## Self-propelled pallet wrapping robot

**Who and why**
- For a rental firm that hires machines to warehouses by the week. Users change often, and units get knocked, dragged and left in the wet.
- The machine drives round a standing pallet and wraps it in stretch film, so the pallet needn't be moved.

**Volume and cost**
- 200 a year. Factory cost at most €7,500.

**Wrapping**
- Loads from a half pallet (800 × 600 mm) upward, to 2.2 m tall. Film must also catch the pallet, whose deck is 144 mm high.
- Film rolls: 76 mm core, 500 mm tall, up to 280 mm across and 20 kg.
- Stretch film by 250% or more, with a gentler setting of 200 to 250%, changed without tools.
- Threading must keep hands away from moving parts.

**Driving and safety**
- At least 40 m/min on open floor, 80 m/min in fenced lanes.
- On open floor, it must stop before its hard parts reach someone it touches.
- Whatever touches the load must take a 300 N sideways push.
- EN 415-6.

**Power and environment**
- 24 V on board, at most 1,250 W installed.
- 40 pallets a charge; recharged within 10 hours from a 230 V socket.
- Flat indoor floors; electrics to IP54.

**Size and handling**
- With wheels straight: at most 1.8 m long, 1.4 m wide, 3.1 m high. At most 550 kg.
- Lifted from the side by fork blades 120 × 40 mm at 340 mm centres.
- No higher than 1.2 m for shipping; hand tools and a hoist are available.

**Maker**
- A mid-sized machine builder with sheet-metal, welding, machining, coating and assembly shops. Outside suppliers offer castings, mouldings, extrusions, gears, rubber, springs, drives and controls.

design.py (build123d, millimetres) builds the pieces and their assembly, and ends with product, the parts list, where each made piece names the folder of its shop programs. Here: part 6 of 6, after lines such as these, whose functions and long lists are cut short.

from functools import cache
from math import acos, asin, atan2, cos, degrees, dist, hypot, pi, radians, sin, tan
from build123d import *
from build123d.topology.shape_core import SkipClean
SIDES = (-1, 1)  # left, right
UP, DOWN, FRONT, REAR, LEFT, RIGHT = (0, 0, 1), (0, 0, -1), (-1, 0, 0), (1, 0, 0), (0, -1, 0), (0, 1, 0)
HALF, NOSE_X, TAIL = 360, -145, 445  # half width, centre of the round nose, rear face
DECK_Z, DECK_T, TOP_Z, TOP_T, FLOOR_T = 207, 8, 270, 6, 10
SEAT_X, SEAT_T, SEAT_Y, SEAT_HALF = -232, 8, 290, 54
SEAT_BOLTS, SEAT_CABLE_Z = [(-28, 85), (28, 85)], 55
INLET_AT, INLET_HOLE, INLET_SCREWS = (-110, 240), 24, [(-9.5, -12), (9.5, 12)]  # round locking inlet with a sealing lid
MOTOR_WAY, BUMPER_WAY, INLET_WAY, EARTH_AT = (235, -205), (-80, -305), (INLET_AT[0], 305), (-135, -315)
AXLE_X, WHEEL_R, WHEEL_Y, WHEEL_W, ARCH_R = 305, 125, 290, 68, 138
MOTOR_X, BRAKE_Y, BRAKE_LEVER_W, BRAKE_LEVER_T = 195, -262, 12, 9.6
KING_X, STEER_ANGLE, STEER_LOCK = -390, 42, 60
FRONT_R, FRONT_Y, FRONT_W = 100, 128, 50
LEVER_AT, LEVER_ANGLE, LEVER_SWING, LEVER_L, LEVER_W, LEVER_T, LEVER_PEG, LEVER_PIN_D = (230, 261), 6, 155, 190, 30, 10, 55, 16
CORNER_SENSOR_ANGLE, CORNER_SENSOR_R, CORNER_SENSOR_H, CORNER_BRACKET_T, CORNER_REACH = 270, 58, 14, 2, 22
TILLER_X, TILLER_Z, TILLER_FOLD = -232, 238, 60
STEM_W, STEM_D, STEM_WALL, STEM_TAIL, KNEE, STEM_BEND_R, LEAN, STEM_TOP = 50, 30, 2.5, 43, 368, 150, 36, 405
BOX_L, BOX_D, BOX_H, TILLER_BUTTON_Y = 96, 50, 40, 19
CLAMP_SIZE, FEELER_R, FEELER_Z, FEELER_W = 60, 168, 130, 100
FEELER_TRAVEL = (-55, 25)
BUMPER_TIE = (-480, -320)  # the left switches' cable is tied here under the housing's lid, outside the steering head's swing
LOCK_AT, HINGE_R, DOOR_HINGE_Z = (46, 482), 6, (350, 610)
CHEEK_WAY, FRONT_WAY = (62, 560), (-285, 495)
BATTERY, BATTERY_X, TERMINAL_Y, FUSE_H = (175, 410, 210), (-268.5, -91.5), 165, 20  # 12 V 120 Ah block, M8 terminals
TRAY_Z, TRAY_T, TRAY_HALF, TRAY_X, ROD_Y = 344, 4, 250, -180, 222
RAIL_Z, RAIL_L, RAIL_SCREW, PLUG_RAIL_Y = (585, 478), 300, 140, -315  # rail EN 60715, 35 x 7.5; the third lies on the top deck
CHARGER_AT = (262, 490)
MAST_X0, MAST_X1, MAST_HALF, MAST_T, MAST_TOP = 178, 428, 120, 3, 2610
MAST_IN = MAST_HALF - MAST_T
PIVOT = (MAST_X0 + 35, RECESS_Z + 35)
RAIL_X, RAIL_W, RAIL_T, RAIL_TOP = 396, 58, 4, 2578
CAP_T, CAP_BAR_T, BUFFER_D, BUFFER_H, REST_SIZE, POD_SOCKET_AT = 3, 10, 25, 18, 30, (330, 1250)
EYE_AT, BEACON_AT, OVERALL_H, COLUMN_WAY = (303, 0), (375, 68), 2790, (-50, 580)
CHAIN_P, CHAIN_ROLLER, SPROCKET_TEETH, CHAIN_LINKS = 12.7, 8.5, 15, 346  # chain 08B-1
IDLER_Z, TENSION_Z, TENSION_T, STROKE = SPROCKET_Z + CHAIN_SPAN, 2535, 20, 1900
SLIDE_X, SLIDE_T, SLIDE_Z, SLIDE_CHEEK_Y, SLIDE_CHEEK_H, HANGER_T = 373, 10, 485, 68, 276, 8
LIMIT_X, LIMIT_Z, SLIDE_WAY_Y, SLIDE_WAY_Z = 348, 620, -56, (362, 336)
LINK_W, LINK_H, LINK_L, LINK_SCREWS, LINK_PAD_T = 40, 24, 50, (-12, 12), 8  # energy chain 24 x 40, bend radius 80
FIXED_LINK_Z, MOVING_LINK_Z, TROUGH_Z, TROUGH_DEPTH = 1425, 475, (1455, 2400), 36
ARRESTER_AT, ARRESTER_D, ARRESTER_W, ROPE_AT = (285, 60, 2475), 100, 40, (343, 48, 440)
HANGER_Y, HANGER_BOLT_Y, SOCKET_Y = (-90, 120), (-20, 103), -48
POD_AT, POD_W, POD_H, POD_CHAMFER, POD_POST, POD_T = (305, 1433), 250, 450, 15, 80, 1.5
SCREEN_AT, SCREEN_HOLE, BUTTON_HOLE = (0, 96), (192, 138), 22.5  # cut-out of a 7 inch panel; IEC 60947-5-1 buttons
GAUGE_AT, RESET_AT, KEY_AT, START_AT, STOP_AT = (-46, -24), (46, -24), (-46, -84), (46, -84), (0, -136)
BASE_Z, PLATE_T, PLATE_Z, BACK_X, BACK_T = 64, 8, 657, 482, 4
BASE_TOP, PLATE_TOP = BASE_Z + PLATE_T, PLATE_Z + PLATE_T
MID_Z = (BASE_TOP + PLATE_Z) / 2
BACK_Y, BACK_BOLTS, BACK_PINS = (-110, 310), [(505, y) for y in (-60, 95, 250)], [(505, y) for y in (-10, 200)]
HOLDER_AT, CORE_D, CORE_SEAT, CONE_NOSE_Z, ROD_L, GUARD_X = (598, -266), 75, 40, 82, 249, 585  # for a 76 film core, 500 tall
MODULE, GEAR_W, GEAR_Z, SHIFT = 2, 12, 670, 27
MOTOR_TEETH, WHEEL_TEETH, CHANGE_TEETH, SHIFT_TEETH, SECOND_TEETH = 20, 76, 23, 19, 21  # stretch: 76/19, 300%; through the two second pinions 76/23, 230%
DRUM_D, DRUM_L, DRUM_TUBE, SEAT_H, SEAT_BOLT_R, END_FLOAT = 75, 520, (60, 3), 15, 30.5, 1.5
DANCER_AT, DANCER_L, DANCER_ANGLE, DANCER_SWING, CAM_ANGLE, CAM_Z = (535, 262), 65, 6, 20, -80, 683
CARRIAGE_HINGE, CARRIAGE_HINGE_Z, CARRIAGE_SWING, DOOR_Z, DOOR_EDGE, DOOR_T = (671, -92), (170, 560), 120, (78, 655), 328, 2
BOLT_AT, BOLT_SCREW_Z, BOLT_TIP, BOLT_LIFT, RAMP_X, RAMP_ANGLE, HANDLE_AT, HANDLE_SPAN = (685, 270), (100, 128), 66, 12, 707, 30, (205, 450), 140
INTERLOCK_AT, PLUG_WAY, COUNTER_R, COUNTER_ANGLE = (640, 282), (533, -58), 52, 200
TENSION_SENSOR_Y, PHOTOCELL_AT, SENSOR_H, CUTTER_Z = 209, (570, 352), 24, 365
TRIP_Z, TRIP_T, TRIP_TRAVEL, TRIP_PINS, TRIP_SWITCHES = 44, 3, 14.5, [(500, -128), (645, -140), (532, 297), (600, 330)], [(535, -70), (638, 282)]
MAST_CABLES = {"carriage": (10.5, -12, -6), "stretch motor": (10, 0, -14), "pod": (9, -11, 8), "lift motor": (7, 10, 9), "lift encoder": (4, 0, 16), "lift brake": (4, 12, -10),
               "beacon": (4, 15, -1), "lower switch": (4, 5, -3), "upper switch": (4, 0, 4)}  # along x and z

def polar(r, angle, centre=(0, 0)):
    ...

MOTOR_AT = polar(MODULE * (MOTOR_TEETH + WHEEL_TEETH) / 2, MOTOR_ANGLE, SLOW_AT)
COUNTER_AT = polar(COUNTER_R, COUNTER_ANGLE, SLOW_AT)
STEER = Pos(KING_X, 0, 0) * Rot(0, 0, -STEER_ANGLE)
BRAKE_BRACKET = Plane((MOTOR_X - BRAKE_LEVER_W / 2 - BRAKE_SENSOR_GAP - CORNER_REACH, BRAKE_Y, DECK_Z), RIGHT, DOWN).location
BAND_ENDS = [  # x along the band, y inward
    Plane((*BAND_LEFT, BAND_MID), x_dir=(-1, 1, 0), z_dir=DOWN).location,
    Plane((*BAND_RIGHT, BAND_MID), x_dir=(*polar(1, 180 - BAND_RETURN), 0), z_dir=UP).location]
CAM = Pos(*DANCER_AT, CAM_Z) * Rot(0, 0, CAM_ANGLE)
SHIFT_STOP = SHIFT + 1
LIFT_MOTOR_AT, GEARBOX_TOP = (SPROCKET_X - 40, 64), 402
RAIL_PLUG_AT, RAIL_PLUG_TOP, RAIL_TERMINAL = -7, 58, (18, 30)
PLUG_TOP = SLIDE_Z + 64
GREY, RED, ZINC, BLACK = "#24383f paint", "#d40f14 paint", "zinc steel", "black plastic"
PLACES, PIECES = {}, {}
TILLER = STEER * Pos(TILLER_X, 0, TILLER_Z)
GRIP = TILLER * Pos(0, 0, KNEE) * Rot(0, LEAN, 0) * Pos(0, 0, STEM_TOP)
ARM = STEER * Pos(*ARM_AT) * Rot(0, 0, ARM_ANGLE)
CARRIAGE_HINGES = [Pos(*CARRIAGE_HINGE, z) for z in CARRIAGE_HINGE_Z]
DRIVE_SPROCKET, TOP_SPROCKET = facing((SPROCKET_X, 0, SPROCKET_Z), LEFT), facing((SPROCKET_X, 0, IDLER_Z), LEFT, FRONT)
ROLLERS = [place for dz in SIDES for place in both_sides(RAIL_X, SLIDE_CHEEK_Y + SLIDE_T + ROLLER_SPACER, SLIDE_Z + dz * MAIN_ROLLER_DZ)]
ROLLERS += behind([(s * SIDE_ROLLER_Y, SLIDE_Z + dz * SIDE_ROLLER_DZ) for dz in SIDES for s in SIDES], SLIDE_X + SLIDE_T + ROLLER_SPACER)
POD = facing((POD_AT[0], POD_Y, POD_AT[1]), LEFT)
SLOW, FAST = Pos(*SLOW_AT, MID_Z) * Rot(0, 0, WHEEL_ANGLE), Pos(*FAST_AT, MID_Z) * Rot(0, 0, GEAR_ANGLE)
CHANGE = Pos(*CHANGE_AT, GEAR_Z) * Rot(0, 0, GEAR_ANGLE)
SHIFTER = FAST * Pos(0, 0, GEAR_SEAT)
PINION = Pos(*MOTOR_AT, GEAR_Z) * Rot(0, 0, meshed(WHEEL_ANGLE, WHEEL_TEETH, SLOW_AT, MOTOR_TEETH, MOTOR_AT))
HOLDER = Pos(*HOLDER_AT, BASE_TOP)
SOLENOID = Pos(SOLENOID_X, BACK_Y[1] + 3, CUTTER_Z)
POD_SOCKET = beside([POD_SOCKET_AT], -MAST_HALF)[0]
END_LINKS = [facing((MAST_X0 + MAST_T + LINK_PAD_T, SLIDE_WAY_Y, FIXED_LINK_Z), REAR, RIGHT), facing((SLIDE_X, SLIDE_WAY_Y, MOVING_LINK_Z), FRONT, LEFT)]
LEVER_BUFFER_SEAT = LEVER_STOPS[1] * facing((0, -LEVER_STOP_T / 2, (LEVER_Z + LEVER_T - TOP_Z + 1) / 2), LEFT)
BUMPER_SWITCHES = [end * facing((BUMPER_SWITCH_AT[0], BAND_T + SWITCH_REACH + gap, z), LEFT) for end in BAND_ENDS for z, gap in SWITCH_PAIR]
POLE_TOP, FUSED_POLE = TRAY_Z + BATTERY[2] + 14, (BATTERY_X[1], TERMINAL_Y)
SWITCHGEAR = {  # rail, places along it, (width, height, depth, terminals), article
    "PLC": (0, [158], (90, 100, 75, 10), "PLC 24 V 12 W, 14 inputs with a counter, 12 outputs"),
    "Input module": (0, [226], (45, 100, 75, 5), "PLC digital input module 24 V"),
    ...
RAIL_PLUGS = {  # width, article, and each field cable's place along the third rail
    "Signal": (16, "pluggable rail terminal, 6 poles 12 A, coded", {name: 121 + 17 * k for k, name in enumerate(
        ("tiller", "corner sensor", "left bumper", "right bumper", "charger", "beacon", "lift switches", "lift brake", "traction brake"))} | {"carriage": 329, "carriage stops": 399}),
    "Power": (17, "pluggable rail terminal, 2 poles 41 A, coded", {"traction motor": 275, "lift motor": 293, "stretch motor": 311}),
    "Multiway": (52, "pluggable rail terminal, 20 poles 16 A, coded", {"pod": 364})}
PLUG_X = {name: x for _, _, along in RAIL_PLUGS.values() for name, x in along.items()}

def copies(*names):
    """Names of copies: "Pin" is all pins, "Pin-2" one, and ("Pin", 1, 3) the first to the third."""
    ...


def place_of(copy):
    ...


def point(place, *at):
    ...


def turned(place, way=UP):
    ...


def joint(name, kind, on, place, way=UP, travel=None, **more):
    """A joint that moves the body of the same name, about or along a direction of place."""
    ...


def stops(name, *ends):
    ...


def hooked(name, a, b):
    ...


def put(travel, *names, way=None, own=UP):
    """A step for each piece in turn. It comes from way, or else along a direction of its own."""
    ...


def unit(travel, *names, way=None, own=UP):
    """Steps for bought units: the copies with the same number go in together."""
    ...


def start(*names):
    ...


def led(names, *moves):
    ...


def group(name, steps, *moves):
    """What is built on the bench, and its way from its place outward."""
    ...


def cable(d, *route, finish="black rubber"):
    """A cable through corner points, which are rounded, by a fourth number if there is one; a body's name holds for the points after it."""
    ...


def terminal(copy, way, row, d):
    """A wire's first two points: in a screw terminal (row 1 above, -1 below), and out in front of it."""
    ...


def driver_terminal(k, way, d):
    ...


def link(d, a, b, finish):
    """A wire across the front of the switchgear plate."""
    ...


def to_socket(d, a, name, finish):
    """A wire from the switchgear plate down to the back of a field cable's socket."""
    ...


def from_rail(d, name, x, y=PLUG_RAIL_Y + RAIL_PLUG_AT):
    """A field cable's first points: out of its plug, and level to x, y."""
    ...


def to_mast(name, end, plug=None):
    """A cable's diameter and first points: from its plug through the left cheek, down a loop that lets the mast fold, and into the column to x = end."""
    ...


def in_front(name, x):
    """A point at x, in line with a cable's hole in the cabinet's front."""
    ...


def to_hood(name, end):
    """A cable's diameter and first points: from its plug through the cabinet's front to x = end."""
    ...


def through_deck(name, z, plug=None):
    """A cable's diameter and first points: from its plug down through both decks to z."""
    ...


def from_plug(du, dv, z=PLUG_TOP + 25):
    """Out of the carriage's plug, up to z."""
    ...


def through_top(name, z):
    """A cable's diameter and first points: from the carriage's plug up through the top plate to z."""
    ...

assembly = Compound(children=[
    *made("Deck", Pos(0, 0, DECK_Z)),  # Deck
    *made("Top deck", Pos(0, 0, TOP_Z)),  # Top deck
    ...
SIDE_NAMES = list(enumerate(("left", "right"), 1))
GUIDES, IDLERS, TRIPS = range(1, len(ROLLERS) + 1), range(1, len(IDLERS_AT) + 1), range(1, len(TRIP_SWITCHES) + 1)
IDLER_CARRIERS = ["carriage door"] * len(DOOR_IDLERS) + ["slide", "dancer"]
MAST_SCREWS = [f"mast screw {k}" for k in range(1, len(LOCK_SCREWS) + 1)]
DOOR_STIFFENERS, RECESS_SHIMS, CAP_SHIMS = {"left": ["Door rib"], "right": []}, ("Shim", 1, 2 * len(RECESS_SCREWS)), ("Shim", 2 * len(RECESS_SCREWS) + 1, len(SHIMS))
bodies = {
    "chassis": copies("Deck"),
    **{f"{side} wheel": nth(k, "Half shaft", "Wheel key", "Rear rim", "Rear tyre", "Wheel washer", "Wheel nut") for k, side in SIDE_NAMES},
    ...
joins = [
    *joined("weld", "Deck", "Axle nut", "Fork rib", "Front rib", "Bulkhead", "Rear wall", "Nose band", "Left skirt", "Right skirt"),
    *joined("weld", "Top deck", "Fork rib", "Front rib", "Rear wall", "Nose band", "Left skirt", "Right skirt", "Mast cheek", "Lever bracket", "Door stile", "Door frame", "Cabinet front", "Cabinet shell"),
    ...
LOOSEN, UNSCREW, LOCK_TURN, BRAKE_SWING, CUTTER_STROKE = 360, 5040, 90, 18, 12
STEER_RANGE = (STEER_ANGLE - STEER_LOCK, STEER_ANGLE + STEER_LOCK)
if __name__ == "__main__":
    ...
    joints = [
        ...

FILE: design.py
        # The mast is folded and raised only for shipping, with the carriage off and a hoist on its eye, which then bears 350 N.
        joint("mast", "hinge", "chassis", Pos(PIVOT[0], 0, PIVOT[1]), LEFT, (0, 90), after={**dict.fromkeys(MAST_SCREWS, UNSCREW), "tiller": TILLER_FOLD}, holds_by=["Mast screw-2", "Foot lug-1"]),
        {**joint("lift", "slide", "mast", Pos(RAIL_X, 0, SLIDE_Z), UP, (0, STROKE)), "moves": "slide"},
        joint("drive sprocket", "hinge", "mast", DRIVE_SPROCKET), joint("top sprocket", "hinge", "mast", TOP_SPROCKET),
        *[joint(f"guide roller {k}", "hinge", "slide", ROLLERS[k - 1]) for k in GUIDES],
        joint("stretch motor", "hinge", "slide", PINION), joint("slow roller", "hinge", "slide", SLOW), joint("change pinion", "hinge", "slide", CHANGE), joint("fast roller", "hinge", "slide", FAST),
        joint("ratio shift", "slide", "fast roller", SHIFTER, UP, (0, SHIFT_STOP), holds_by=["Detent ball-1", "Fast shaft-1"]),
        joint("detent", "slide", "ratio shift", place_of("Detent ball-1"), REAR, (-0.8, 0)),
        joint("dancer", "hinge", "slide", CAM, UP, (0, DANCER_SWING)),
        *[joint(f"idler {k}", "hinge", carrier, place_of(f"Idler tube-{k}")) for k, carrier in zip(IDLERS, IDLER_CARRIERS)],
        joint("cutter", "slide", "slide", SOLENOID * Pos(0, 13, 0), REAR, (0, CUTTER_STROKE)),
        joint("carriage door", "hinge", "slide", CARRIAGE_HINGES[0], DOWN, (0, CARRIAGE_SWING), after={"door bolt": BOLT_LIFT}, lifts_off=True),
        joint("door bolt", "slide", "carriage door", place_of("Door bolt-1"), UP, (0, BOLT_LIFT)),
        joint("trip plate", "slide", "slide", place_of("Trip pin-1"), UP, (0, TRIP_TRAVEL), holds_by="load"),
        *[joint(f"trip switch {k}", "slide", "slide", place_of(f"Trip plunger-{k}"), UP, (0, TRIP_TRAVEL)) for k in TRIPS],
        joint("roll holder", "hinge", "slide", HOLDER, holds_by=["Drag lining-1", "Roll cone-1"])]

    def idler(k, shaft, *more):
        """The steps that build an idler on its shaft."""
        rings = lambda n, travel: unit(travel, f"Idler outer ring-{n}", f"Idler inner ring-{n}")
        return [*start(f"Idler tube-{k}"), *rings(2 * k - 1, 20), *put(600, shaft), *rings(2 * k, 50), *more]

    order = [
        # the chassis, welded
        *start("Deck"), *put(80, "Axle nut", "Fork rib", "Front rib", "Top deck"), *put(200, "Bulkhead", "Floor", way=DOWN), *put(50, "Rear wall", way=REAR), *put(200, "Nose band", way=FRONT),
        *put(80, "Left skirt", way=LEFT), *put(80, "Right skirt", way=RIGHT), *put(300, "Bumper seat", way=FRONT), *put(80, "Hood tab", "Mast cheek", "Lever bracket", "Door stile", "Door frame", "Cabinet front"),
        *put(60, "Mast rest", way=FRONT), *put(520, "Cabinet shell"), *put(30, ("Hinge pin", 1, 4), way=REAR),
        # switchgear and charger
        *put(200, ("Grommet", 1, 2)), *led(["Grommet-3", "Deck grommet"], (0, 0, 25), (0, -200, 0)), *put(30, "Cable gland"),
        *led(["Cheek grommet"], (0, -30, 0), (30, 0, 0), (0, -220, 0)), *put(240, ("Charger screw", 5, 8), "Panel post"),
        *group("switchgear", [
            *start("Switchgear plate"), *put(30, "Plate nut", ("Mounting rail", 1, 2), ("Rail screw", 1, 4)),
            *put(30, *SWITCHGEAR),
            *unit(120, "Driver heat sink", "Driver board"), *put(80, "Driver screw")], (0, -260, 0)),
        *put(240, "Panel screw", "Charger", ("Charger screw", 1, 4)), *put(40, "Mains inlet", "Inlet screw", "Skirt screw", "Earth lug", "Earth screw"),
        *led(["Mounting rail-3"], (0, 0, 20), (0, -80, 0)), *led([("Rail screw", 5, 6)], (0, 0, 20), (0, -80, 0)),
        *[step for kind in RAIL_PLUGS for parts in zip(*[copies(f"{kind} {what}") for what in ("socket", "bar", "plug", "pin")]) for step in led(parts, (0, 0, 20), (0, -90, 0))],
        # traction
        *group("brake sensor", [*start("Corner bracket-2"), *put(70, "Brake sensor"), *put(50, ("Corner nut", 3, 4))], (0, 0, -200)), *put(200, ("Corner screw", 3, 4)),
        {"put": copies("Transaxle", "Traction motor", "Traction brake", "Brake lever", "Half shaft"), "from": list(DOWN), "travel": 360}, *put(200, "Axle bolt"), *led(["Lever gaiter"], (0, 0, 80), (0, -150, 0)),
        *put(150, "Wheel key", way=REAR), *unit(90, "Rear rim", "Rear tyre"), *put(40, "Wheel washer", "Wheel nut"),
        # steering
        *put(280, "Kingpin housing", way=DOWN), *put(200, "Housing bolt"), *unit(200, "Taper cone", "Taper cup", own=DOWN), *put(320, "Kingpin", way=DOWN),
        *group("steering head", [
            *start("Head plate"), *put(60, "Tiller cheek-1", "Feeler stub", "Stop lug"), *put(40, "Fold stop"), *put(120, "Tiller cheek-2"), *put(60, "Head side-1", way=DOWN), *put(100, "Head nose", way=DOWN), *put(100, "Head side-2", way=DOWN),
            *put(380, "Front axle", "Anchor pin"), *unit(130, "Damper body", "Damper rod"), *put(80, "Damper nut"),
            *unit(70, "Front rim", "Front tyre"), *put(30, ("Axle washer", 1, 2), ("Axle screw", 1, 2))], (0, 0, -9), (-700, 0, 0)),
        *put(150, "Kingpin bolt"), *put(30, "Crank key", own=REAR), *group("crank", [*start("Crank"), *put(20, "Steering peg-1")], (0, 0, 60)), *put(60, "Kingpin washer", "Kingpin nut-1", "Kingpin nut-2"),
        *led(["Stop sleeve"], turned(STEER, (-400, 0, 0))), *put(130, "Stop pin"), *put(400, "Stop clip", own=FRONT),
        *group("corner sensor", [*start("Corner bracket-1"), *put(70, "Corner sensor"), *put(50, ("Corner nut", 1, 2))], (0, 0, 60)), *put(60, ("Corner screw", 1, 2)),
        *led(["Lever buffer"], turned(LEVER_BUFFER_SEAT, (0, 0, 25)), (0, 0, 30), (0, 120, 0)), *led(["Buffer nut"], turned(LEVER_BUFFER_SEAT, (0, 0, -12)), (0, 0, 30), (0, 180, 0)),
        *group("spring lever", [*start("Spring lever"), *put(20, "Steering peg-2"), *put(20, "Lever pin", way=DOWN), *put(20, "Lever grip")], (0, 0, 75), (0, 160, 0)),
        *led(["Lever clip"], (-40, 0, 0), (0, 0, -250)), *led(["Steering spring"], (0, 0, 80), (-320, 0, 0)),
        # bumper and feeler
        *group("left housing", [*start("Left housing lid"), *put(120, "Left housing wall", "Housing back-1", way=DOWN)], (-30, 0, 0), (0, -300, 0)),
        *group("right housing", [*start("Right housing lid"), *put(120, "Right housing wall", "Housing back-2", way=DOWN)], (-30, 0, 0), (0, 0, -200)),
        *led([("Bumper bolt", 1, 2)], (25, 0, 0), (0, 0, 75), (-300, 0, 0)), *led([("Bumper bolt", 3, 4)], (25, 0, 0), (0, 0, 50), (0, 200, 0)),
        *led(["Bumper grommet-1"], (25, 0, 0), (0, 0, 105), (-300, 0, 0)), *led(["Bumper grommet-2"], (25, 0, 0), (0, 0, 80), (0, 200, 0)),
        *group("bumper band", [*start("Bumper band"), *put(120, "Bumper facing")], (0, 0, -140)),
        *[step for k in (1, 2) for step in group(f"bumper switches {k}", [*start(f"Switch bracket-{k}"), *[move for n in (2 * k - 1, 2 * k) for move in (
            *group(f"bumper switch {n}", [*start(f"Bumper switch-{n}"), *put(40, f"Switch nut-{2 * n - 1}", own=DOWN)], turned(BAND_ENDS[k - 1], (0, 40, 0))), *put(40, f"Switch nut-{2 * n}"))]], (0, 0, -140))],
        *put(30, "Band screw"),
        *group("feeler", [
            *start("Feeler socket"), *put(60, "Feeler riser", "Feeler reach", "Spindle clamp", own=REAR), *put(260, "Feeler spindle", way=DOWN), *put(40, "Spindle knob", "Clamp knob"),
            *unit(120, "Feeler rim", "Feeler tyre", way=DOWN), *put(30, "Axle washer-3", "Axle screw-3")], turned(ARM, (200, 0, 0))),
        *put(40, "Feeler screw"),
        # the mast, built lying on trestles
        *group("mast", [
            *start("Mast foot"), *put(40, "Column"), *put(30, "Pod nut"), *put(300, "Link pad", "Chain trough", way=REAR), *put(60, "Column side", way=LEFT), *put(2400, "Left rail", "Right rail"), *put(80, "Tension bar"),
            *put(40, "Foot lug", way=REAR), *put(40, "Pivot boss"), *put(300, "End link-1", ("Link screw", 1, 2)), *put(40, "Pod socket"), *led(["Socket nut"], (0, 60, 0), (200, 0, 0)),
            *led(["Lift gearbox", "Lift motor", "Lift brake", "Lift encoder", "Lift shaft"], (0, -55, 0), (0, 0, 32), (300, 0, 0)), *put(30, "Gearbox bolt"),
            *led(["Sprocket key"], (200, 0, 0)), *led(["Drive sprocket"], (0, -30, 0), (200, 0, 0)), *led(["Shaft washer-1"], (0, -10, 0), (200, 0, 0)), *led(["Shaft screw-1"], (0, -25, 0), (200, 0, 0)),
            *led(["Buffer-1"], (0, 0, 40), (100, 0, 0)),
            *group("top sprocket", [
                *start("Top sprocket"), *unit(30, "Sprocket outer ring", "Sprocket inner ring"), *put(20, "Sprocket spacer"),
                *group("tension fork", [*start("Tension fork"), *put(100, "Fork nut")], (0, 0, 80)), *put(70, "Sprocket bolt", "Sprocket nut")], (200, 0, 0)),
            *led(["Tension nut"], (200, 0, 0)), *put(120, "Tension screw"),
            *led(["Limit switch"], (0, -60, 0), (150, 0, 0)), *put(30, "Limit screw"),
            *group("slide", [
                *start("Slide plate"), *put(40, "Slide cheek", "Hanger", way=REAR), *put(40, "Chain anchor", "Rope lug", "Limit flag", way=FRONT),
                *put(40, "Hanging pin", "Slide grommet", "End link-2", ("Link screw", 3, 4), "Socket", "Socket screw", "Roller spacer"),
                *[step for k in GUIDES for step in group(f"guide roller {k}", [*start(f"Guide roller-{k}"), *unit(20, f"Guide outer ring-{k}", f"Guide inner ring-{k}"), *put(20, f"Roller ring-{k}")], turned(ROLLERS[k - 1], (0, 0, 40)))],
                *put(40, "Guide screw")], (0, 0, 2400)),
            *put(220, "Load arrester", way=REAR), *put(120, "Arrester screw"), {"put": copies("Chain"), "in_place": "threaded"},
            *[step for k, s in enumerate(SIDES, 1) for step in led([f"Anchor link-{k}"], (0, 10 * s, 0), (0, 0, 260), (200, 0, 0))],
            *group("slot strip", [*start("Slot strip"), *put(10, "Strip nut")], (0, 0, 2400)), *put(30, "Strip screw"),
            *group("mast cap", [*start("Mast cap"), *put(40, "Cap bar", way=DOWN), *put(10, "Cap nut"), *put(40, "Lifting eye", "Buffer-2"), *unit(30, "Beacon base", "Beacon lens", "Beacon sounder"), *put(40, "Beacon nut")], (0, 0, 60)),
            *put(30, "Side cover", way=LEFT), *put(30, "Cap screw", "Cover screw", "Column grommet"), *put(40, CAP_SHIMS, way=UP),
            *group("pod back", [*start("Pod back"), *put(20, "Pod seal", own=DOWN), *put(20, "Pod grommet")], (0, -60, 0)), *put(30, "Pod plug", "Pod post"),
            *group("pod", [
                *start("Pod"), *unit(60, "Touch panel", "Screen glass"), *put(20, "Screen clip", own=RIGHT), *put(60, "Battery gauge", "Reset button"), *unit(60, "Power switch", "Switch grip"),
                *unit(60, "Start button", "Start key", "Stop key"), *unit(60, "Emergency stop", "Stop mushroom"), *put(100, "Gauge nut", "Button nut")], (0, -100, 0)),
            *put(30, "Pod screw")], (0, 0, 600)),
        *put(520, "Mast pin"), *[step for k, s in enumerate(SIDES, 1) for step in led([f"Mast clip-{k}"], (-30, 0, 0), (0, 250 * s, 0))], *put(40, "Mast screw"), *put(120, "Recess plate"), *put(40, "Recess screw"), *put(60, RECESS_SHIMS, way=UP),
        # batteries and covers
        *group("battery tray", [*start("Battery tray"), *put(260, "Battery rod", ("Rod nut", 1, 2), ("Rod nut", 3, 4))], (0, 0, 120)), *put(120, "Tray bolt"),
        *put(260, "Battery", "Battery clamp", ("Rod nut", 5, 6), "Terminal bolt", "Battery fuse", "Fuse bolt"),
        *put(30, "Door gasket", way=LEFT), *[step for k, side in SIDE_NAMES for step in group(f"{side} door", [
            *start(f"Cabinet door-{k}"), *put(30, ("Hinge socket", 2 * k - 1, 2 * k), way=REAR), *put(30, *DOOR_STIFFENERS[side], way=RIGHT),
            *unit(30, f"Lock barrel-{k}", f"Lock core-{k}"), *put(30, f"Lock nut-{k}")], (0, 0, 22), (0, 100 * SIDES[k - 1], 0))],
        *[step for name in ("Lock cam", "Cam screw") for step in (*led([f"{name}-1"], (0, 58, 0), (0, 0, FRONT_WAY[1] - LOCK_AT[1]), (-120, 0, 0)), *led([f"{name}-2"], (0, -12, 0), (-120, 0, 0)))],
        *put(30, "Front grommet"),
        *group("hood", [*start("Hood wall"), *put(60, "Hood top"), *put(80, "Recess cheek"), *put(40, "Hood grip")], (0, 0, 420)), *put(30, "Hood screw"),
        *group("tiller", [
            *start("Tiller stem"), *put(30, "Tiller boss"), *put(30, "Tiller lug", way=DOWN), *put(30, "Tiller loop", own=RIGHT), *put(30, "Button box"),
            *led(["Box grommet"], turned(GRIP, (0, 0, 8)), turned(GRIP, (0, 70, 0))), *put(50, "Tiller button"),
            *[step for k in (1, 2) for step in led([f"Tiller nut-{k}"], turned(GRIP, (0, 0, -27)), turned(GRIP, (0, 60 * SIDES[k - 1], 0)))], *put(30, "Box plug")], (0, 0, 150)),
        *put(100, "Cheek pin"), *put(30, "Cheek clip", own=FRONT), {"put": copies("Tiller spring"), "from": turned(STEER, DOWN), "travel": 150},
        # the carriage, built on the bench
        *group("carriage", [
            *start("Base plate"), *put(40, ("Bearing seat", 1, 2), "Dancer bush-1", "Dancer stop", ("Frame pin", 1, 2), "Drag pin"), *unit(60, "Trip switch", "Trip plunger"), *put(60, "Trip pin"),
            *group("back plate", [*start("Back plate"), *put(60, "Frame nut", way=REAR)], (0, 0, 60)), *put(30, ("Seat screw", 1, 6), ("Frame screw", 1, 3)),
            *[step for k, shaft in enumerate(("Slow shaft", "Fast shaft"), 1) for step in group(f"roller {k}", [
                *start(shaft), *put(120, f"Roller disc-{2 * k - 1}", way=DOWN), *put(660, f"Roller disc-{2 * k}", f"Roller tube-{k}", f"Roller sleeve-{k}"),
                *[move for n in (k, k + 2) for move in unit(120, f"Roller outer ring-{n}", f"Roller inner ring-{n}", own=DOWN)]], (0, 0, 600))], *put(120, "Wave washer", way=UP),
            *group("hinge post", [*start("Door post-1"), *put(30, ("Hinge pin", 5, 6), way=REAR), *put(30, "Entry guard", way=FRONT)], (0, 0, 40)), *put(40, "Door post-2"),
            *group("exit idler", idler(4, "Idler shaft", *put(30, ("Idler clip", 1, 2), own=FRONT)), (0, 0, 600)),
            *group("dancer", idler(5, "Dancer idler shaft", *put(30, ("Idler clip", 3, 4), own=FRONT), *put(30, "Dancer arm-1", way=DOWN), *put(30, "Dancer arm-2", "Dancer screw"), *put(650, "Dancer shaft")), (0, 0, 600)),
            *group("top plate", [
                *start("Top plate"), *put(30, "Gear stud", ("Frame pin", 3, 4), ("Bearing seat", 3, 4), "Dancer bush-2", "Spring peg-2", ("Seat screw", 7, 12)),
                *put(60, "Film counter", "Counter nut"), *put(30, "Interlock", way=DOWN), *put(30, "Interlock screw", "Plate grommet")], (0, 0, 120)),
            *put(30, ("Frame screw", 4, 6), "Idler screw"), *put(100, "Cover seal"),
            *put(30, "Slow key", way=UP), *led(["Fast key"], turned(FAST, (8, 0, 0)), (0, 0, 80)), *put(80, "Low wheel", "Shaft washer-2", "Shaft screw-2"),
            *group("change pinion", [*start("Change pinion"), *put(30, "Change bush-1", "Change bush-2", "Second pinion-2")], (0, 0, 100)), *put(30, "Stud washer", "Stud screw"),
            *group("shifter", [*start("Shift pinion"), *put(50, "Second pinion-1", "Shift stem")], (0, 0, 100)), *unit(30, "Detent", "Detent ball"), *put(60, "Motor post"),
            *group("stretch drive", [
                *start("Motor plate"), *unit(60, "Stretch motor", "Stretch shaft"), *put(30, "Motor screw"), *put(20, "Pinion key", own=REAR), *put(30, "Motor pinion", way=DOWN), *put(20, "Pinion washer", "Pinion screw")], (0, 0, 120)),
            *put(60, "Motor plate screw"), *group("dancer cam", [*start("Dancer cam"), *put(20, "Spring peg-1")], (0, 0, 60)), *put(60, "Cam set screw", "Cover post"), *put(120, "Dancer spring", way=RIGHT),
            *[step for k, sensor in enumerate(("Tension sensor", "Photocell"), 1) for step in group(f"sensor {k}", [*start(f"Sensor bracket-{k}"), *put(70, sensor), *put(50, ("Sensor nut", 2 * k - 1, 2 * k))], (0, 0, 140))],
            *put(140, "Bracket screw"),
            *group("gear cover", [*start("Gear cover"), *put(30, "Motor housing-1", "Motor housing-2", "Housing lid", "Stem seal")], (0, 0, 220)), *put(30, "Cover knob", "Gear cover screw", "Ratio knob"),
            *group("cutter", [*start("Cutter bracket"), *unit(40, "Solenoid", "Solenoid plunger", way=RIGHT), *put(30, "Solenoid screw"), *put(30, "Blade", way=REAR), *put(30, "Blade screw")], (0, 80, 0)), *put(40, "Cutter screw"),
            *put(40, "Roll spindle", "Spindle screw"), *put(120, "Drag spring"), *group("drag ring", [*start("Drag ring"), *put(10, "Drag lining")], (0, 0, 100)), *put(40, "Trip plate", way=DOWN), *put(30, "Trip screw"),
            *group("roll cone", [*start("Roll cone"), *unit(40, "Holder outer ring-1", "Holder inner ring-1"), *put(100, "Holder spacer"), *unit(40, "Holder outer ring-2", "Holder inner ring-2")], (0, 0, 100)), *put(60, "Holder washer", "Roll rod", "Roll knob")], (120, 0, 0)),
        *put(220, "Carriage screw", "Plug", "Plug latch"),
        {"group": "carriage door", "steps": [
            *start("Carriage door"), *put(40, "Door brace", "Door arm", way=FRONT), *put(30, ("Hinge socket", 5, 6), "Door handle", way=REAR), *put(30, "Handle screw"), *put(30, "Interlock key", way=FRONT), *put(30, "Key screw"),
            *[step for k in (1, 2, 3) for step in group(f"door idler {k}", idler(k, f"Door idler shaft-{k}", *put(20, ("Idler spacer", 2 * k - 1, 2 * k))), (-60, 0, 0))], *put(30, "Arm screw"),
            *put(30, "Bolt guide", way=REAR), *put(30, "Guide fixing", "Guide nut"), *put(40, "Bolt spring", way=REAR)]},
        {"put": ["@carriage door"], "turn": {"at": point(CARRIAGE_HINGES[0]), "axis": list(DOWN), "angle": CARRIAGE_SWING}, "path": [[0, 0, 22], [100, 0, 0]]},
        *put(130, "Door bolt", way=DOWN), *put(30, "Bolt clip", own=REAR), *put(30, "Bolt knob")]

    # Supply. Two batteries in series, 24 V 120 Ah, through a 100 A fuse and 16 mm2 to the 80 A main breaker; all returns meet in the 125 A return block.
    # Control rail, 24 V 4 A, through control fuse 1 and the 10 A power relay to the terminal strip: PLC and modules, safety relay, touch panel, sensors, encoder, beacon.
    #   The power switch feeds the gauge, and through the gauge's cut-off contact the power relay's coil. At 0 nothing draws current, and the contactors are open; after a minute under 21 V the gauge drops the relay.
    # Drive rail, 24 V, 59 A rated and 100 A peak for 5 s (the motors at 80%), behind two 100 A contactors in series:
    #   driver 1, 32 A breaker: traction motor, 26 A, 49 A peak, 2 x 6 mm2. Driver 2, 25 A breaker: lift motor, 18 A, 27 A peak, 2 x 4 mm2.
    #   Driver 3, 25 A breaker: pre-stretch motor, 15 A, 24 A peak, on a chain cable of its own, 4 x 2.5 mm2, with two cores and two 16 A pins a pole: it loses 0.5 V and 7 W at 15 A.
    #   Control fuse 2, also behind the contactors, feeds the contacts of relay 1 (traction brake, 1 A), relay 2 (lift brake, 0.6 A) and relay 3 (cutter, 1 A),
    #   through both contactors' auxiliary contacts in series: these part the brakes from the drive rail, which the drivers' capacitors and a coasting motor keep alive.
    # Stop circuit. The safety relay holds both contactors' coils, and enables each driver's two directions apart. It has five inputs of two channels: the emergency stop, the door interlock,
    #   the brake sensor (off once the hand release has left its rest by 3 degrees), the four bumper switches and the two trip switches.
    #   Any of them cuts all three motors and the cutter, and lets both spring brakes fall in, whatever the PLC does. The relay stays out until all are shut, both mirror contacts
    #   show the contactors open, and Reset is pressed and let go. Its signal contact makes the PLC clear every command, so that nothing moves before a new Start.
    # Getting free. With the trip plate up, the carriage rises for as long as Reset is held; with the bumper pressed, the cart creeps back for as long as the tiller's reverse button is held.
    #   The safety relay then closes the contactors and enables that one direction of that one driver. The emergency stop, the interlock and the brake sensor are never bypassed.
    # PLC outputs: forward and reverse to each driver (with neither, it is disabled), the three relays, beacon, start lamp. Analogue module: each driver's speed out, tension and corner sensors in.
    # PLC and input module: safety relay, lift encoder (set at the lower switch), lift switches, pod and tiller buttons, film counter, and the charger's contact, which bars all drives.
    # Corners. The corner sensor gives the steering angle. It peaks at 31 degrees or more at each corner of a load, and the PLC counts each peak from which it falls back by 3.
    # Speed. The bumper gives 155 or more before the steering head reaches its band. With the power switch at I, driver 1's own limit input holds the cart to 40 m/min,
    #   from which it stops in 112 (40 ms of delay, 78 N m a wheel, 510 kg). The key at II releases up to 90 m/min; the stop then takes 490, so II is for a fenced lane only.
    #   From 25 degrees of steering, under the tiller, and with the carriage above 1200, the PLC allows 55 m/min at most: 2.1 m/s2 at the lock, against 2.9 that would tip it with a full roll at the top.
    #   Backward, with the carriage above 300, it allows 15 m/min at most, so that the front wheels stay down when the brake falls in.
    # Each field cable has its own coded plug on the third rail, and the carriage's a second for its stop channels: 92 poles in all.
    # The pod (19 cores) and the carriage (12 x 0.5 mm2 and the motor's four) have a plug at their far end too.
    # Mains, 230 V 2 A, three cores: sealed inlet, through a gland, to the charger, which has its own fuse and feeds the batteries with 15 A. The chassis has its own earth wire and screw.
    PLUS, MINUS, SIGNAL = "red plastic", "black plastic", "blue plastic"
    POLE_Z, BY_TRAY, BREAKERS = POLE_TOP + 4, TOP_Z + 20, ("Traction breaker-1", "Motor breaker-1", "Motor breaker-2")
    FIXED_RUN, MOVING_RUN = [point(place, 0, 0, LINK_H / 2)[0] for place in END_LINKS]
    bow = lambda y: [(x, y, FIXED_LINK_Z + 125, (MOVING_RUN - FIXED_RUN) / 2 - 0.5) for x in (FIXED_RUN, MOVING_RUN)]
    CHAIN_CABLES = [(name, COLUMN_WAY[0] + MAST_CABLES[name][1], z, x, y) for name, z, x, y in zip(("carriage", "stretch motor"), SLIDE_WAY_Z, (BACK_X - 21, BACK_X - 14), (SLIDE_WAY_Y, SOCKET_Y + 8))]
    strip = lambda way, d, row=1: terminal("Terminal strip-1", way, row, d)
    pod = lambda at, depth: point(POD, *at, -depth)
    cables = [
        # batteries and drive rail
        cable(8, "chassis", (BATTERY_X[0] + 6.5, TERMINAL_Y, POLE_Z), (BATTERY_X[0] + 25, TERMINAL_Y, POLE_Z), (TRAY_X - 35, TERMINAL_Y, POLE_Z + FUSE_H), (BATTERY_X[1] - 6.5, TERMINAL_Y, POLE_Z + FUSE_H), finish=PLUS),
        *[cable(8, "chassis", (x, -TERMINAL_Y - 6.5, POLE_Z), (*in_front(name, x)[:2], POLE_Z), in_front(name, -25), *terminal("Main breaker-1", k, 1, 8 + 6 * k)[::-1], finish=(PLUS, MINUS)[k])
          for k, (x, name) in enumerate(zip(BATTERY_X, ("battery plus", "battery minus")))],
        link(7, terminal("Main breaker-1", 0, -1, 2), terminal("Contactor-1", 0, -1, 2), PLUS), link(7, terminal("Contactor-1", 0, 1, 2), terminal("Contactor-2", 0, -1, 2), PLUS),
        link(7, terminal("Main breaker-1", 1, -1, 7), terminal("Return block-1", 0, 1, 7), MINUS), link(4, terminal("Return block-1", 1, 1, 4), strip(7, 4), MINUS),
        *[wire for k, name in enumerate(BREAKERS) for wire in (
            link(5, terminal("Contactor-2", k, 1, 3 * k), terminal(name, 0, 1, 3 * k), PLUS), link(5, terminal(name, 0, -1, 1), driver_terminal(k + 1, 0, 1), PLUS),
            link(5, terminal("Return block-1", k, -1, -2), driver_terminal(k + 1, 1, -2), MINUS))],
        link(4, terminal("Contactor-2", 3, 1, 10), terminal("Control fuse-2", 0, 1, 10), PLUS),
        link(3, terminal("Control fuse-2", 0, -1, 8), terminal("Contactor-1", 2, 1, 8), PLUS), link(3, terminal("Contactor-1", 2, -1, 6), terminal("Contactor-2", 2, -1, 6), PLUS),
        *[link(3, terminal("Contactor-2", 1, -1, 2 * k), terminal(f"Relay-{k}", 0, -1, 2 * k), PLUS) for k in (1, 2, 3)],
        # control rail, stop circuit and commands
        link(4, terminal("Contactor-1", 1, -1, 14), terminal("Control fuse-1", 0, 1, 14), PLUS), link(3, terminal("Control fuse-1", 0, -1, 10), terminal("Power relay-1", 0, -1, 10), PLUS),
        link(4, terminal("Power relay-1", 1, -1, 12), strip(0, 12), PLUS), link(3, terminal("Power relay-1", 1, 1, 16), strip(5, 16), MINUS),
        to_socket(3, terminal("Control fuse-1", 0, -1, 0), "pod", PLUS), to_socket(3, terminal("Power relay-1", 0, 1, 0), "pod", SIGNAL), to_socket(3, driver_terminal(1, 4, 0), "pod", SIGNAL),
        *[link(4, terminal(name, way, row, 2 * k), strip(k, 2 * k), SIGNAL) for k, (name, way, row) in enumerate((("PLC-1", 9, -1), ("Input module-1", 4, -1), ("Analogue module-1", 0, -1), ("Safety relay-1", 3, 1)), 1)],
        *[link(4, terminal("Safety relay-1", k, 1, 12), terminal(f"Contactor-{k}", 3, -1, 12), SIGNAL) for k in (1, 2)],
        link(3, terminal("Safety relay-1", 0, 1, 0), terminal("PLC-1", 9, 1, 0), SIGNAL),
        *[wire for k in (1, 2, 3) for wire in (
            link(3, terminal("PLC-1", 9 - k, 1, 2 * k), terminal(f"Relay-{k}", 0, 1, 2 * k), SIGNAL), link(4, terminal("PLC-1", k, -1, 15), driver_terminal(k, 5, 15), SIGNAL),
            link(4, terminal("Safety relay-1", 3 + k, 1, 17), driver_terminal(k, 2, 17), SIGNAL),
            link(3, terminal("Analogue module-1", k, -1, 15), driver_terminal(k, 6, 15), SIGNAL))],
        # to the sockets of the field cables
        *[to_socket(7, driver_terminal(k, 3, 0), name, MINUS) for k, name in enumerate(("traction motor", "lift motor", "stretch motor"), 1)],
        to_socket(4, terminal("Analogue module-1", 0, 1, 0), "corner sensor", SIGNAL), to_socket(4, strip(6, 0), "traction brake", SIGNAL),
        *[to_socket(4, terminal(device, way, -1, 0), name, SIGNAL) for device, first, names in (
            ("Safety relay-1", 0, ("tiller", "left bumper", "right bumper", "traction brake", "pod", "carriage stops")), ("PLC-1", 5, ("charger", "beacon", "lift brake", "pod")),
            ("Input module-1", 0, ("tiller", "lift switches", "carriage")), ("Analogue module-1", 4, ("carriage",)),
            ("Relay-1", 1, ("traction brake",)), ("Relay-2", 1, ("lift brake",)), ("Relay-3", 1, ("carriage",)),
            ("Terminal strip-1", 0, ("tiller", "corner sensor", "charger", "beacon", "lift switches", "lift brake", "pod", "carriage"))) for way, name in enumerate(names, first)],
        # traction motor, brake and brake sensor
        cable(*through_deck("traction motor", 166)),
        cable(*through_deck("traction brake", 192), (MOTOR_X, -242, 192), (MOTOR_X, -242, WHEEL_R + 45)),
        cable(*through_deck("brake sensor", DECK_Z - CORNER_SENSOR_H - 4, "traction brake"), *[point(BRAKE_BRACKET, x, CORNER_REACH - back, CORNER_SENSOR_H) for x, back in ((70, 61), (0, 61), (0, 44))]),
        # mast: lift motor, its brake and encoder, beacon, lift switches
        cable(*to_mast("lift motor", 205), (*polar(45, 240, LIFT_MOTOR_AT), COLUMN_WAY[1] + 8)),
        *[cable(*to_mast(name, 205, "lift brake"), (*polar(75, 240, LIFT_MOTOR_AT), z), (*polar(r, 240, LIFT_MOTOR_AT), z)) for name, r, z in (("lift brake", 42, 620), ("lift encoder", 29, 650))],
        cable(*to_mast("beacon", 195), (195, 95, 700), (195, 95, 2575), (BEACON_AT[0] - 40, BEACON_AT[1], MAST_TOP - 22), (BEACON_AT[0] - 25, BEACON_AT[1], MAST_TOP - 16), (BEACON_AT[0] - 11, BEACON_AT[1], MAST_TOP - 15)),
        *[cable(*to_mast(name, 200, "lift switches"), (200, MAST_IN - 8, LIMIT_Z - 10), *[(200, MAST_IN - 8, z)] * k, (LIMIT_X - 13, MAST_IN - 8, z))
          for k, (name, z) in enumerate((("lower switch", LIMIT_Z - 10), ("upper switch", LIMIT_Z + STROKE)))],
        # pod
        cable(*to_mast("pod", 255), (255, -104, 700), (255, -104, POD_SOCKET_AT[1] - 50), point(POD_SOCKET, 0, -50, -16), point(POD_SOCKET, 0, -8.5, -16)),
        cable(6, "mast", point(POD_SOCKET, 3, 32, 40), point(POD_SOCKET, 3, 140, 40), point(POD_SOCKET, 3, 180, 65), pod((POD_SOCKET_AT[0] - POD_AT[0] + 3, SCREEN_AT[1] - SCREEN_HOLE[1] / 2), 18)),
        cable(5, "mast", point(POD_SOCKET, -3, 32, 33), point(POD_SOCKET, -3, 95, 33), pod((-13, STOP_AT[1] + 48), 38), pod((-7, STOP_AT[1] + 8), 38)),
        *[cable(5, "mast", pod(a, 45), pod(a, 68), pod(b, 68), pod(b, 45)) for a, b in ((STOP_AT, START_AT), (STOP_AT, KEY_AT), (START_AT, RESET_AT), (KEY_AT, GAUGE_AT))],
        # The carriage's two cables lie side by side in a standing energy chain, tied at both end links; its bow of radius 80 climbs at half the slide's speed. The chain's links aren't drawn
        *[cable(*to_mast(name, 196), (196, y, 800), (FIXED_RUN, y, FIXED_LINK_Z - 80), *bow(y), "slide", (MOVING_RUN, y, MOVING_LINK_Z + 40), (MOVING_RUN, y, MOVING_LINK_Z - 35),
                (MOVING_RUN - 45, SLIDE_WAY_Y, z), (x, SLIDE_WAY_Y, z), (x, end, SLIDE_Z - 39)) for name, y, z, x, end in CHAIN_CABLES],
        cable(5, *from_rail(5, "carriage stops", PLUG_X["carriage"]), (PLUG_X["carriage"], PLUG_RAIL_Y + RAIL_PLUG_AT, TOP_Z + RAIL_PLUG_TOP)),  # six of its cores go on to the second plug
        cable(LINK_H, "mast", (FIXED_RUN, SLIDE_WAY_Y, FIXED_LINK_Z + LINK_L / 2), *bow(SLIDE_WAY_Y), "slide", (MOVING_RUN, SLIDE_WAY_Y, MOVING_LINK_Z + LINK_L / 2), finish=BLACK),
        # the load arrester's rope, which catches the slide if the chain parts; its hook isn't drawn
        cable(5, "mast", (ARRESTER_AT[0] + ARRESTER_D / 2 - 7, ROPE_AT[1], ARRESTER_AT[2] - ARRESTER_D / 2), "slide", (ROPE_AT[0], ROPE_AT[1], ROPE_AT[2] + 17), finish="steel"),
        # carriage, all clear of the film: motor, tension sensor, film counter, interlock, trip switches, cutter
        cable(*through_top("stretch motor", 760), (MOTOR_AT[0] - 44, MOTOR_AT[1], 760)),
        cable(*through_top("tension sensor", 745), (DANCER_AT[0], 162, 745), (DANCER_AT[0], 162, PLATE_TOP + SENSOR_H), point(place_of("Tension sensor-1"), 0, 0, -59)),
        cable(3, *from_plug(-4, 7, 582), (500, 6, 582), (500, 285, 582), (531, 294, 582), (531, BACK_Y[1] + 2.5, 582), *[(x, BACK_Y[1] + 2.5, PLATE_TOP + SENSOR_H) for x in (531, PHOTOCELL_AT[0])],
              point(place_of("Photocell-1"), 0, 0, -54)),
        cable(3, *from_plug(5, 4), (*COUNTER_AT, 595), (*COUNTER_AT, GEAR_Z - 51)),
        cable(4, *from_plug(6, -2, PLATE_Z - 8), (INTERLOCK_AT[0] + 8, SOCKET_Y - 2, PLATE_Z - 8), (INTERLOCK_AT[0] + 8, INTERLOCK_AT[1] - 16, PLATE_Z - 8)),
        cable(4, *from_plug(1, -7), (522, -85, PLUG_TOP + 25), (522, -85, 190), (*TRIP_SWITCHES[0], 135), (*TRIP_SWITCHES[0], BASE_TOP + 34)),
        cable(4, "slide", (*INTERLOCK_AT, PLATE_Z - 68), (*INTERLOCK_AT, PLATE_Z - 85), (645, 307, 520), (645, 307, 190), (*TRIP_SWITCHES[1], 135), (*TRIP_SWITCHES[1], BASE_TOP + 34)),
        cable(3, *from_plug(-8, 0, 575), (500, 0, 575), (500, 285, 575), (525, 298, 575), (525, BACK_Y[1] + 16, 575), (525, BACK_Y[1] + 16, CUTTER_Z + 15)),
        # corner sensor, tiller and bumper
        cable(*to_hood("corner sensor", -16), (-16, -262, BY_TRAY), (-345, -262, BY_TRAY), point(place_of("Corner sensor-1"), 0, 0, -95), point(place_of("Corner sensor-1"), 0, 0, -54)),
        cable(*to_hood("tiller", -22), (-22, -262, BY_TRAY + 6), (-345, -262, BY_TRAY + 6), (KING_X + 40, -100, 325), (KING_X, -40, 335), (KING_X, 0, 335),
              "steering", (KING_X, 0, 124), point(STEER, -170, 0, 124), point(STEER, TILLER_X + 12, 19, 124), "tiller", point(TILLER, 9, 12, -STEM_TAIL), point(TILLER, 9, 12, 30), point(TILLER, 0, 0, KNEE - 45), point(GRIP, 0, 0, 45 - STEM_TOP), point(GRIP, 0, 0, 20), point(GRIP, 0, TILLER_BUTTON_Y - 10, 24)),
        cable(4, "tiller", point(GRIP, 0, 10 - TILLER_BUTTON_Y, 16), point(GRIP, 0, TILLER_BUTTON_Y - 10, 16)),
        *[cable(*to_hood(f"{side} bumper", -30), (BUMPER_WAY[0], BUMPER_WAY[1] + 4 * s, 430), (BUMPER_WAY[0], BUMPER_WAY[1] + 4 * s, SEAT_CABLE_Z),
                *[(BUMPER_WAY[0], SEAT_Y, SEAT_CABLE_Z)] * (k - 1), (SEAT_X + 40, s * SEAT_Y, SEAT_CABLE_Z), (SEAT_X - 30, s * SEAT_Y, SEAT_CABLE_Z), *[(*BUMPER_TIE, SEAT_CABLE_Z)] * (2 - k), point(BAND_ENDS[k - 1], -10, 65, 0),
                point(BUMPER_SWITCHES[2 * k - 2], -48, 0, -12), point(BUMPER_SWITCHES[2 * k - 2], -24.5, 0, -12)) for (k, side), s in zip(SIDE_NAMES, SIDES)],
        *[cable(3.5, "chassis", point(a, 24.5, 0, -12), point(a, 40, 0, -12), point(b, 40, 0, -12), point(b, 24.5, 0, -12)) for a, b in (BUMPER_SWITCHES[:2], BUMPER_SWITCHES[2:])],
        # charging
        cable(*to_hood("charger", -20), (-20, -240, 610), (-20, 150, 610), (15, 200, 610), (15, 200, CHARGER_AT[1] + 30), (CHARGER_AT[0] - 105, 200, CHARGER_AT[1] + 30), finish=SIGNAL),
        cable(3, "chassis", (INLET_AT[0] + 8, 22 - HALF, INLET_AT[1]), (INLET_AT[0] + 8, -322, INLET_AT[1]), (BUMPER_WAY[0] - 7, BUMPER_WAY[1], INLET_AT[1]), (BUMPER_WAY[0] - 7, BUMPER_WAY[1], 292), (EARTH_AT[0] + 18, EARTH_AT[1], TOP_Z + 3), (EARTH_AT[0] + 5, EARTH_AT[1], TOP_Z + 3), finish="green plastic"),
        cable(7, "chassis", (INLET_AT[0], 22 - HALF, INLET_AT[1]), (*INLET_WAY, INLET_AT[1] - 4), (*INLET_WAY, CHARGER_AT[1] - 30), (60, 190, CHARGER_AT[1] - 30), (CHARGER_AT[0] - 105, 190, CHARGER_AT[1] - 30)),

        *[cable(5, "chassis", (CHARGER_AT[0] - 105, 170 + 10 * k, CHARGER_AT[1] + 30), (60, 170 + 10 * k, CHARGER_AT[1] + 30), (30 + 8 * k, 170 + 10 * k, POLE_Z + 20), (-80 + 8 * k, 100, POLE_Z + 20), (x, -90, POLE_Z + 18), (x, -130, POLE_Z), (x, 6.5 - TERMINAL_Y, POLE_Z), finish=(PLUS, MINUS)[k]) for k, x in enumerate(BATTERY_X)]]

    LIFT_RATIO = 360 / (SPROCKET_TEETH * CHAIN_P)  # degrees a millimetre

    def wrapping(run, steering, lift, seconds, **more):
        turn = lambda r: round(degrees(run / r))
        wheels = {"left front wheel": turn(FRONT_R), "right front wheel": turn(FRONT_R), "feeler wheel": turn(FEELER_R), "roll holder": -turn(140 * 4)}
        return {"move": {"roll": run, "steering": steering, "lift": lift, "stretch motor": -turn(DRUM_D / 2 * MOTOR_TEETH / SHIFT_TEETH), **wheels, **more}, "seconds": seconds}

    product = {
        "name": "Self-propelled pallet wrapping robot", "yearly": 200, "pieces": PIECES, "bodies": bodies, "joins": joins, "joints": joints,
        "stops": [
            *stops("steering", (STEER_RANGE[0], "Stop lug-1", "Stop sleeve-1"), (STEER_RANGE[1], "Stop lug-1", "Stop sleeve-2")),
            *stops("tiller", (0, "Tiller stem-1", "Cheek pin-2"), (TILLER_FOLD, "Tiller stem-1", "Fold stop-1")),
            *stops("feeler height", (FEELER_TRAVEL[0], "Spindle knob-1", "Spindle clamp-1"), (FEELER_TRAVEL[1], "Feeler spindle-1", "Spindle clamp-1")),
            *stops("spring lever", (0, "Spring lever-1", "Lever bracket-1"), (LEVER_SWING, "Spring lever-1", "Lever buffer-1")),
            *stops("mast", (0, "Foot lug-1", "Rear wall-1"), (90, "Column-1", "Recess plate-1")),
            *stops("lift", (0, "Slide plate-1", "Buffer-1"), (STROKE, "Slide plate-1", "Buffer-2")),
            *stops("ratio shift", (0, "Shift pinion-1", "Fast shaft-1"), (SHIFT_STOP, "Shift stem-1", "Gear cover-1")),
            *stops("dancer", (0, "Dancer arm-1", "Dancer stop-1"), (DANCER_SWING, "Dancer arm-1", "Dancer stop-2")),
            *stops("carriage door", (0, "Carriage door-1", "Door post-2")),
            *stops("trip plate", (0, "Trip pin-1", "Base plate-1"), (TRIP_TRAVEL, "Trip plate-1", "Spindle screw-1")),
            *stops("door bolt", (0, "Bolt clip-1", "Bolt guide-1"), (BOLT_LIFT, "Door bolt-1", "Bolt guide-1"))],
        "couples": [
            {"follows": "drive sprocket", "drive": "lift", "ratio": LIFT_RATIO, "between": ["Drive sprocket-1", "Anchor link-1"], "belt": "Chain-1"},
            {"follows": "top sprocket", "drive": "drive sprocket", "ratio": 1, "between": ["Top sprocket-1", "Drive sprocket-1"], "belt": "Chain-1"},
            {"follows": "slow roller", "drive": "stretch motor", "ratio": -MOTOR_TEETH / WHEEL_TEETH, "between": ["Low wheel-1", "Motor pinion-1"]},
            {"follows": "change pinion", "drive": "slow roller", "ratio": -WHEEL_TEETH / CHANGE_TEETH, "between": ["Change pinion-1", "Low wheel-1"]},
            {"follows": "fast roller", "drive": "change pinion", "ratio": -CHANGE_TEETH / SHIFT_TEETH, "between": ["Shift pinion-1", "Change pinion-1"]}],
        "followers": [{"joint": "detent", "between": ["Detent ball-1", "Fast shaft-1"], "toward": 1}, {"joint": "damper", "between": ["Damper rod-1", "Stop sleeve-1"], "toward": -1},
                      *[{"joint": f"trip switch {k}", "between": [f"Trip plunger-{k}", "Trip plate-1"], "toward": -1} for k in TRIPS]],
        "bends": [["Lever gaiter-1", "Brake lever-1"]],
        "springs": [hooked("Steering spring", "steering", "spring lever"), hooked("Tiller spring", "steering", "tiller"), hooked("Dancer spring", "dancer", "slide"), hooked("Bolt spring", "door bolt", "carriage door")],
        "drives": [
            # 500 W at 3000 rpm through 26:1 at 90%, shared by the differential: 90 m/min; the driver's 49 A sets the peak
            *[{"joint": f"{side} wheel", "by": ["Transaxle-1", f"Half shaft-{k}"], "rated": 18.5, "peak": 35, "speed": 690, "brake": True, "with": f"{SIDE_NAMES[2 - k][1]} wheel"} for k, side in SIDE_NAMES],
            # 340 W at 2200 rpm through 80:1 at 30%: 5 m/min; the driver's 27 A sets the peak. The worm locks itself, and the spring brake holds it against the cart's shaking
            {"joint": "lift", "by": ["Lift gearbox-1", "Lift shaft-1"], "rated": 1150, "peak": 1700, "speed": 83, "brake": True},
            # 280 W at 3000 rpm through 8:1 at 90%: 93 m/min of film off the fast roller; the driver's 24 A sets the peak
            {"joint": "stretch motor", "by": ["Stretch motor-1", "Stretch shaft-1"], "rated": 6.4, "peak": 10, "speed": 2250},
            {"joint": "cutter", "by": ["Solenoid-1", "Solenoid plunger-1"], "rated": 10, "peak": 25, "speed": 300}],
        "tools": [{"on": "Roll cone-1", "at": [*HOLDER_AT, MID_Z], "payload_kg": 20}],
        "carries": [{"on": ["Roll cone-1"], "newtons": 200}],
        "rolls": {"along": list(FRONT), "wheels": [[f"{side} wheel", f"Rear tyre-{k}"] for k, side in SIDE_NAMES]},
        "cables": cables, "order": order,
        "show": [
            wrapping(500, STEER_ANGLE, 150, 1.2, dancer=12), {**wrapping(1300, STEER_ANGLE, 1100, 1.6), "steady": True}, wrapping(1800, 0, STROKE, 1.4), wrapping(2600, STEER_ANGLE, 0, 2, dancer=0),
            {"move": {"cutter": CUTTER_STROKE}, "seconds": 0.2}, {"move": {"cutter": 0, "tiller": 45}, "seconds": 0.8}],
        # IP54: the switchgear cabinet, the pod and the gear cover are welded, gasketed and have sealed entries; the cabinet's walls shed its losses at 18 K. Motors, charger and sensors are sealed units.
        "spec": {"size": [1610, 1253, OVERALL_H], "grams": 450000, "volts": 24, "watts": 1250, "ip": 54,
                 "loads": [{"on": "Lifting eye-1", "newtons": 1700, "way": list(UP)}, {"on": "Feeler tyre-1", "newtons": 300, "way": turned(STEER, LEFT)}]}}
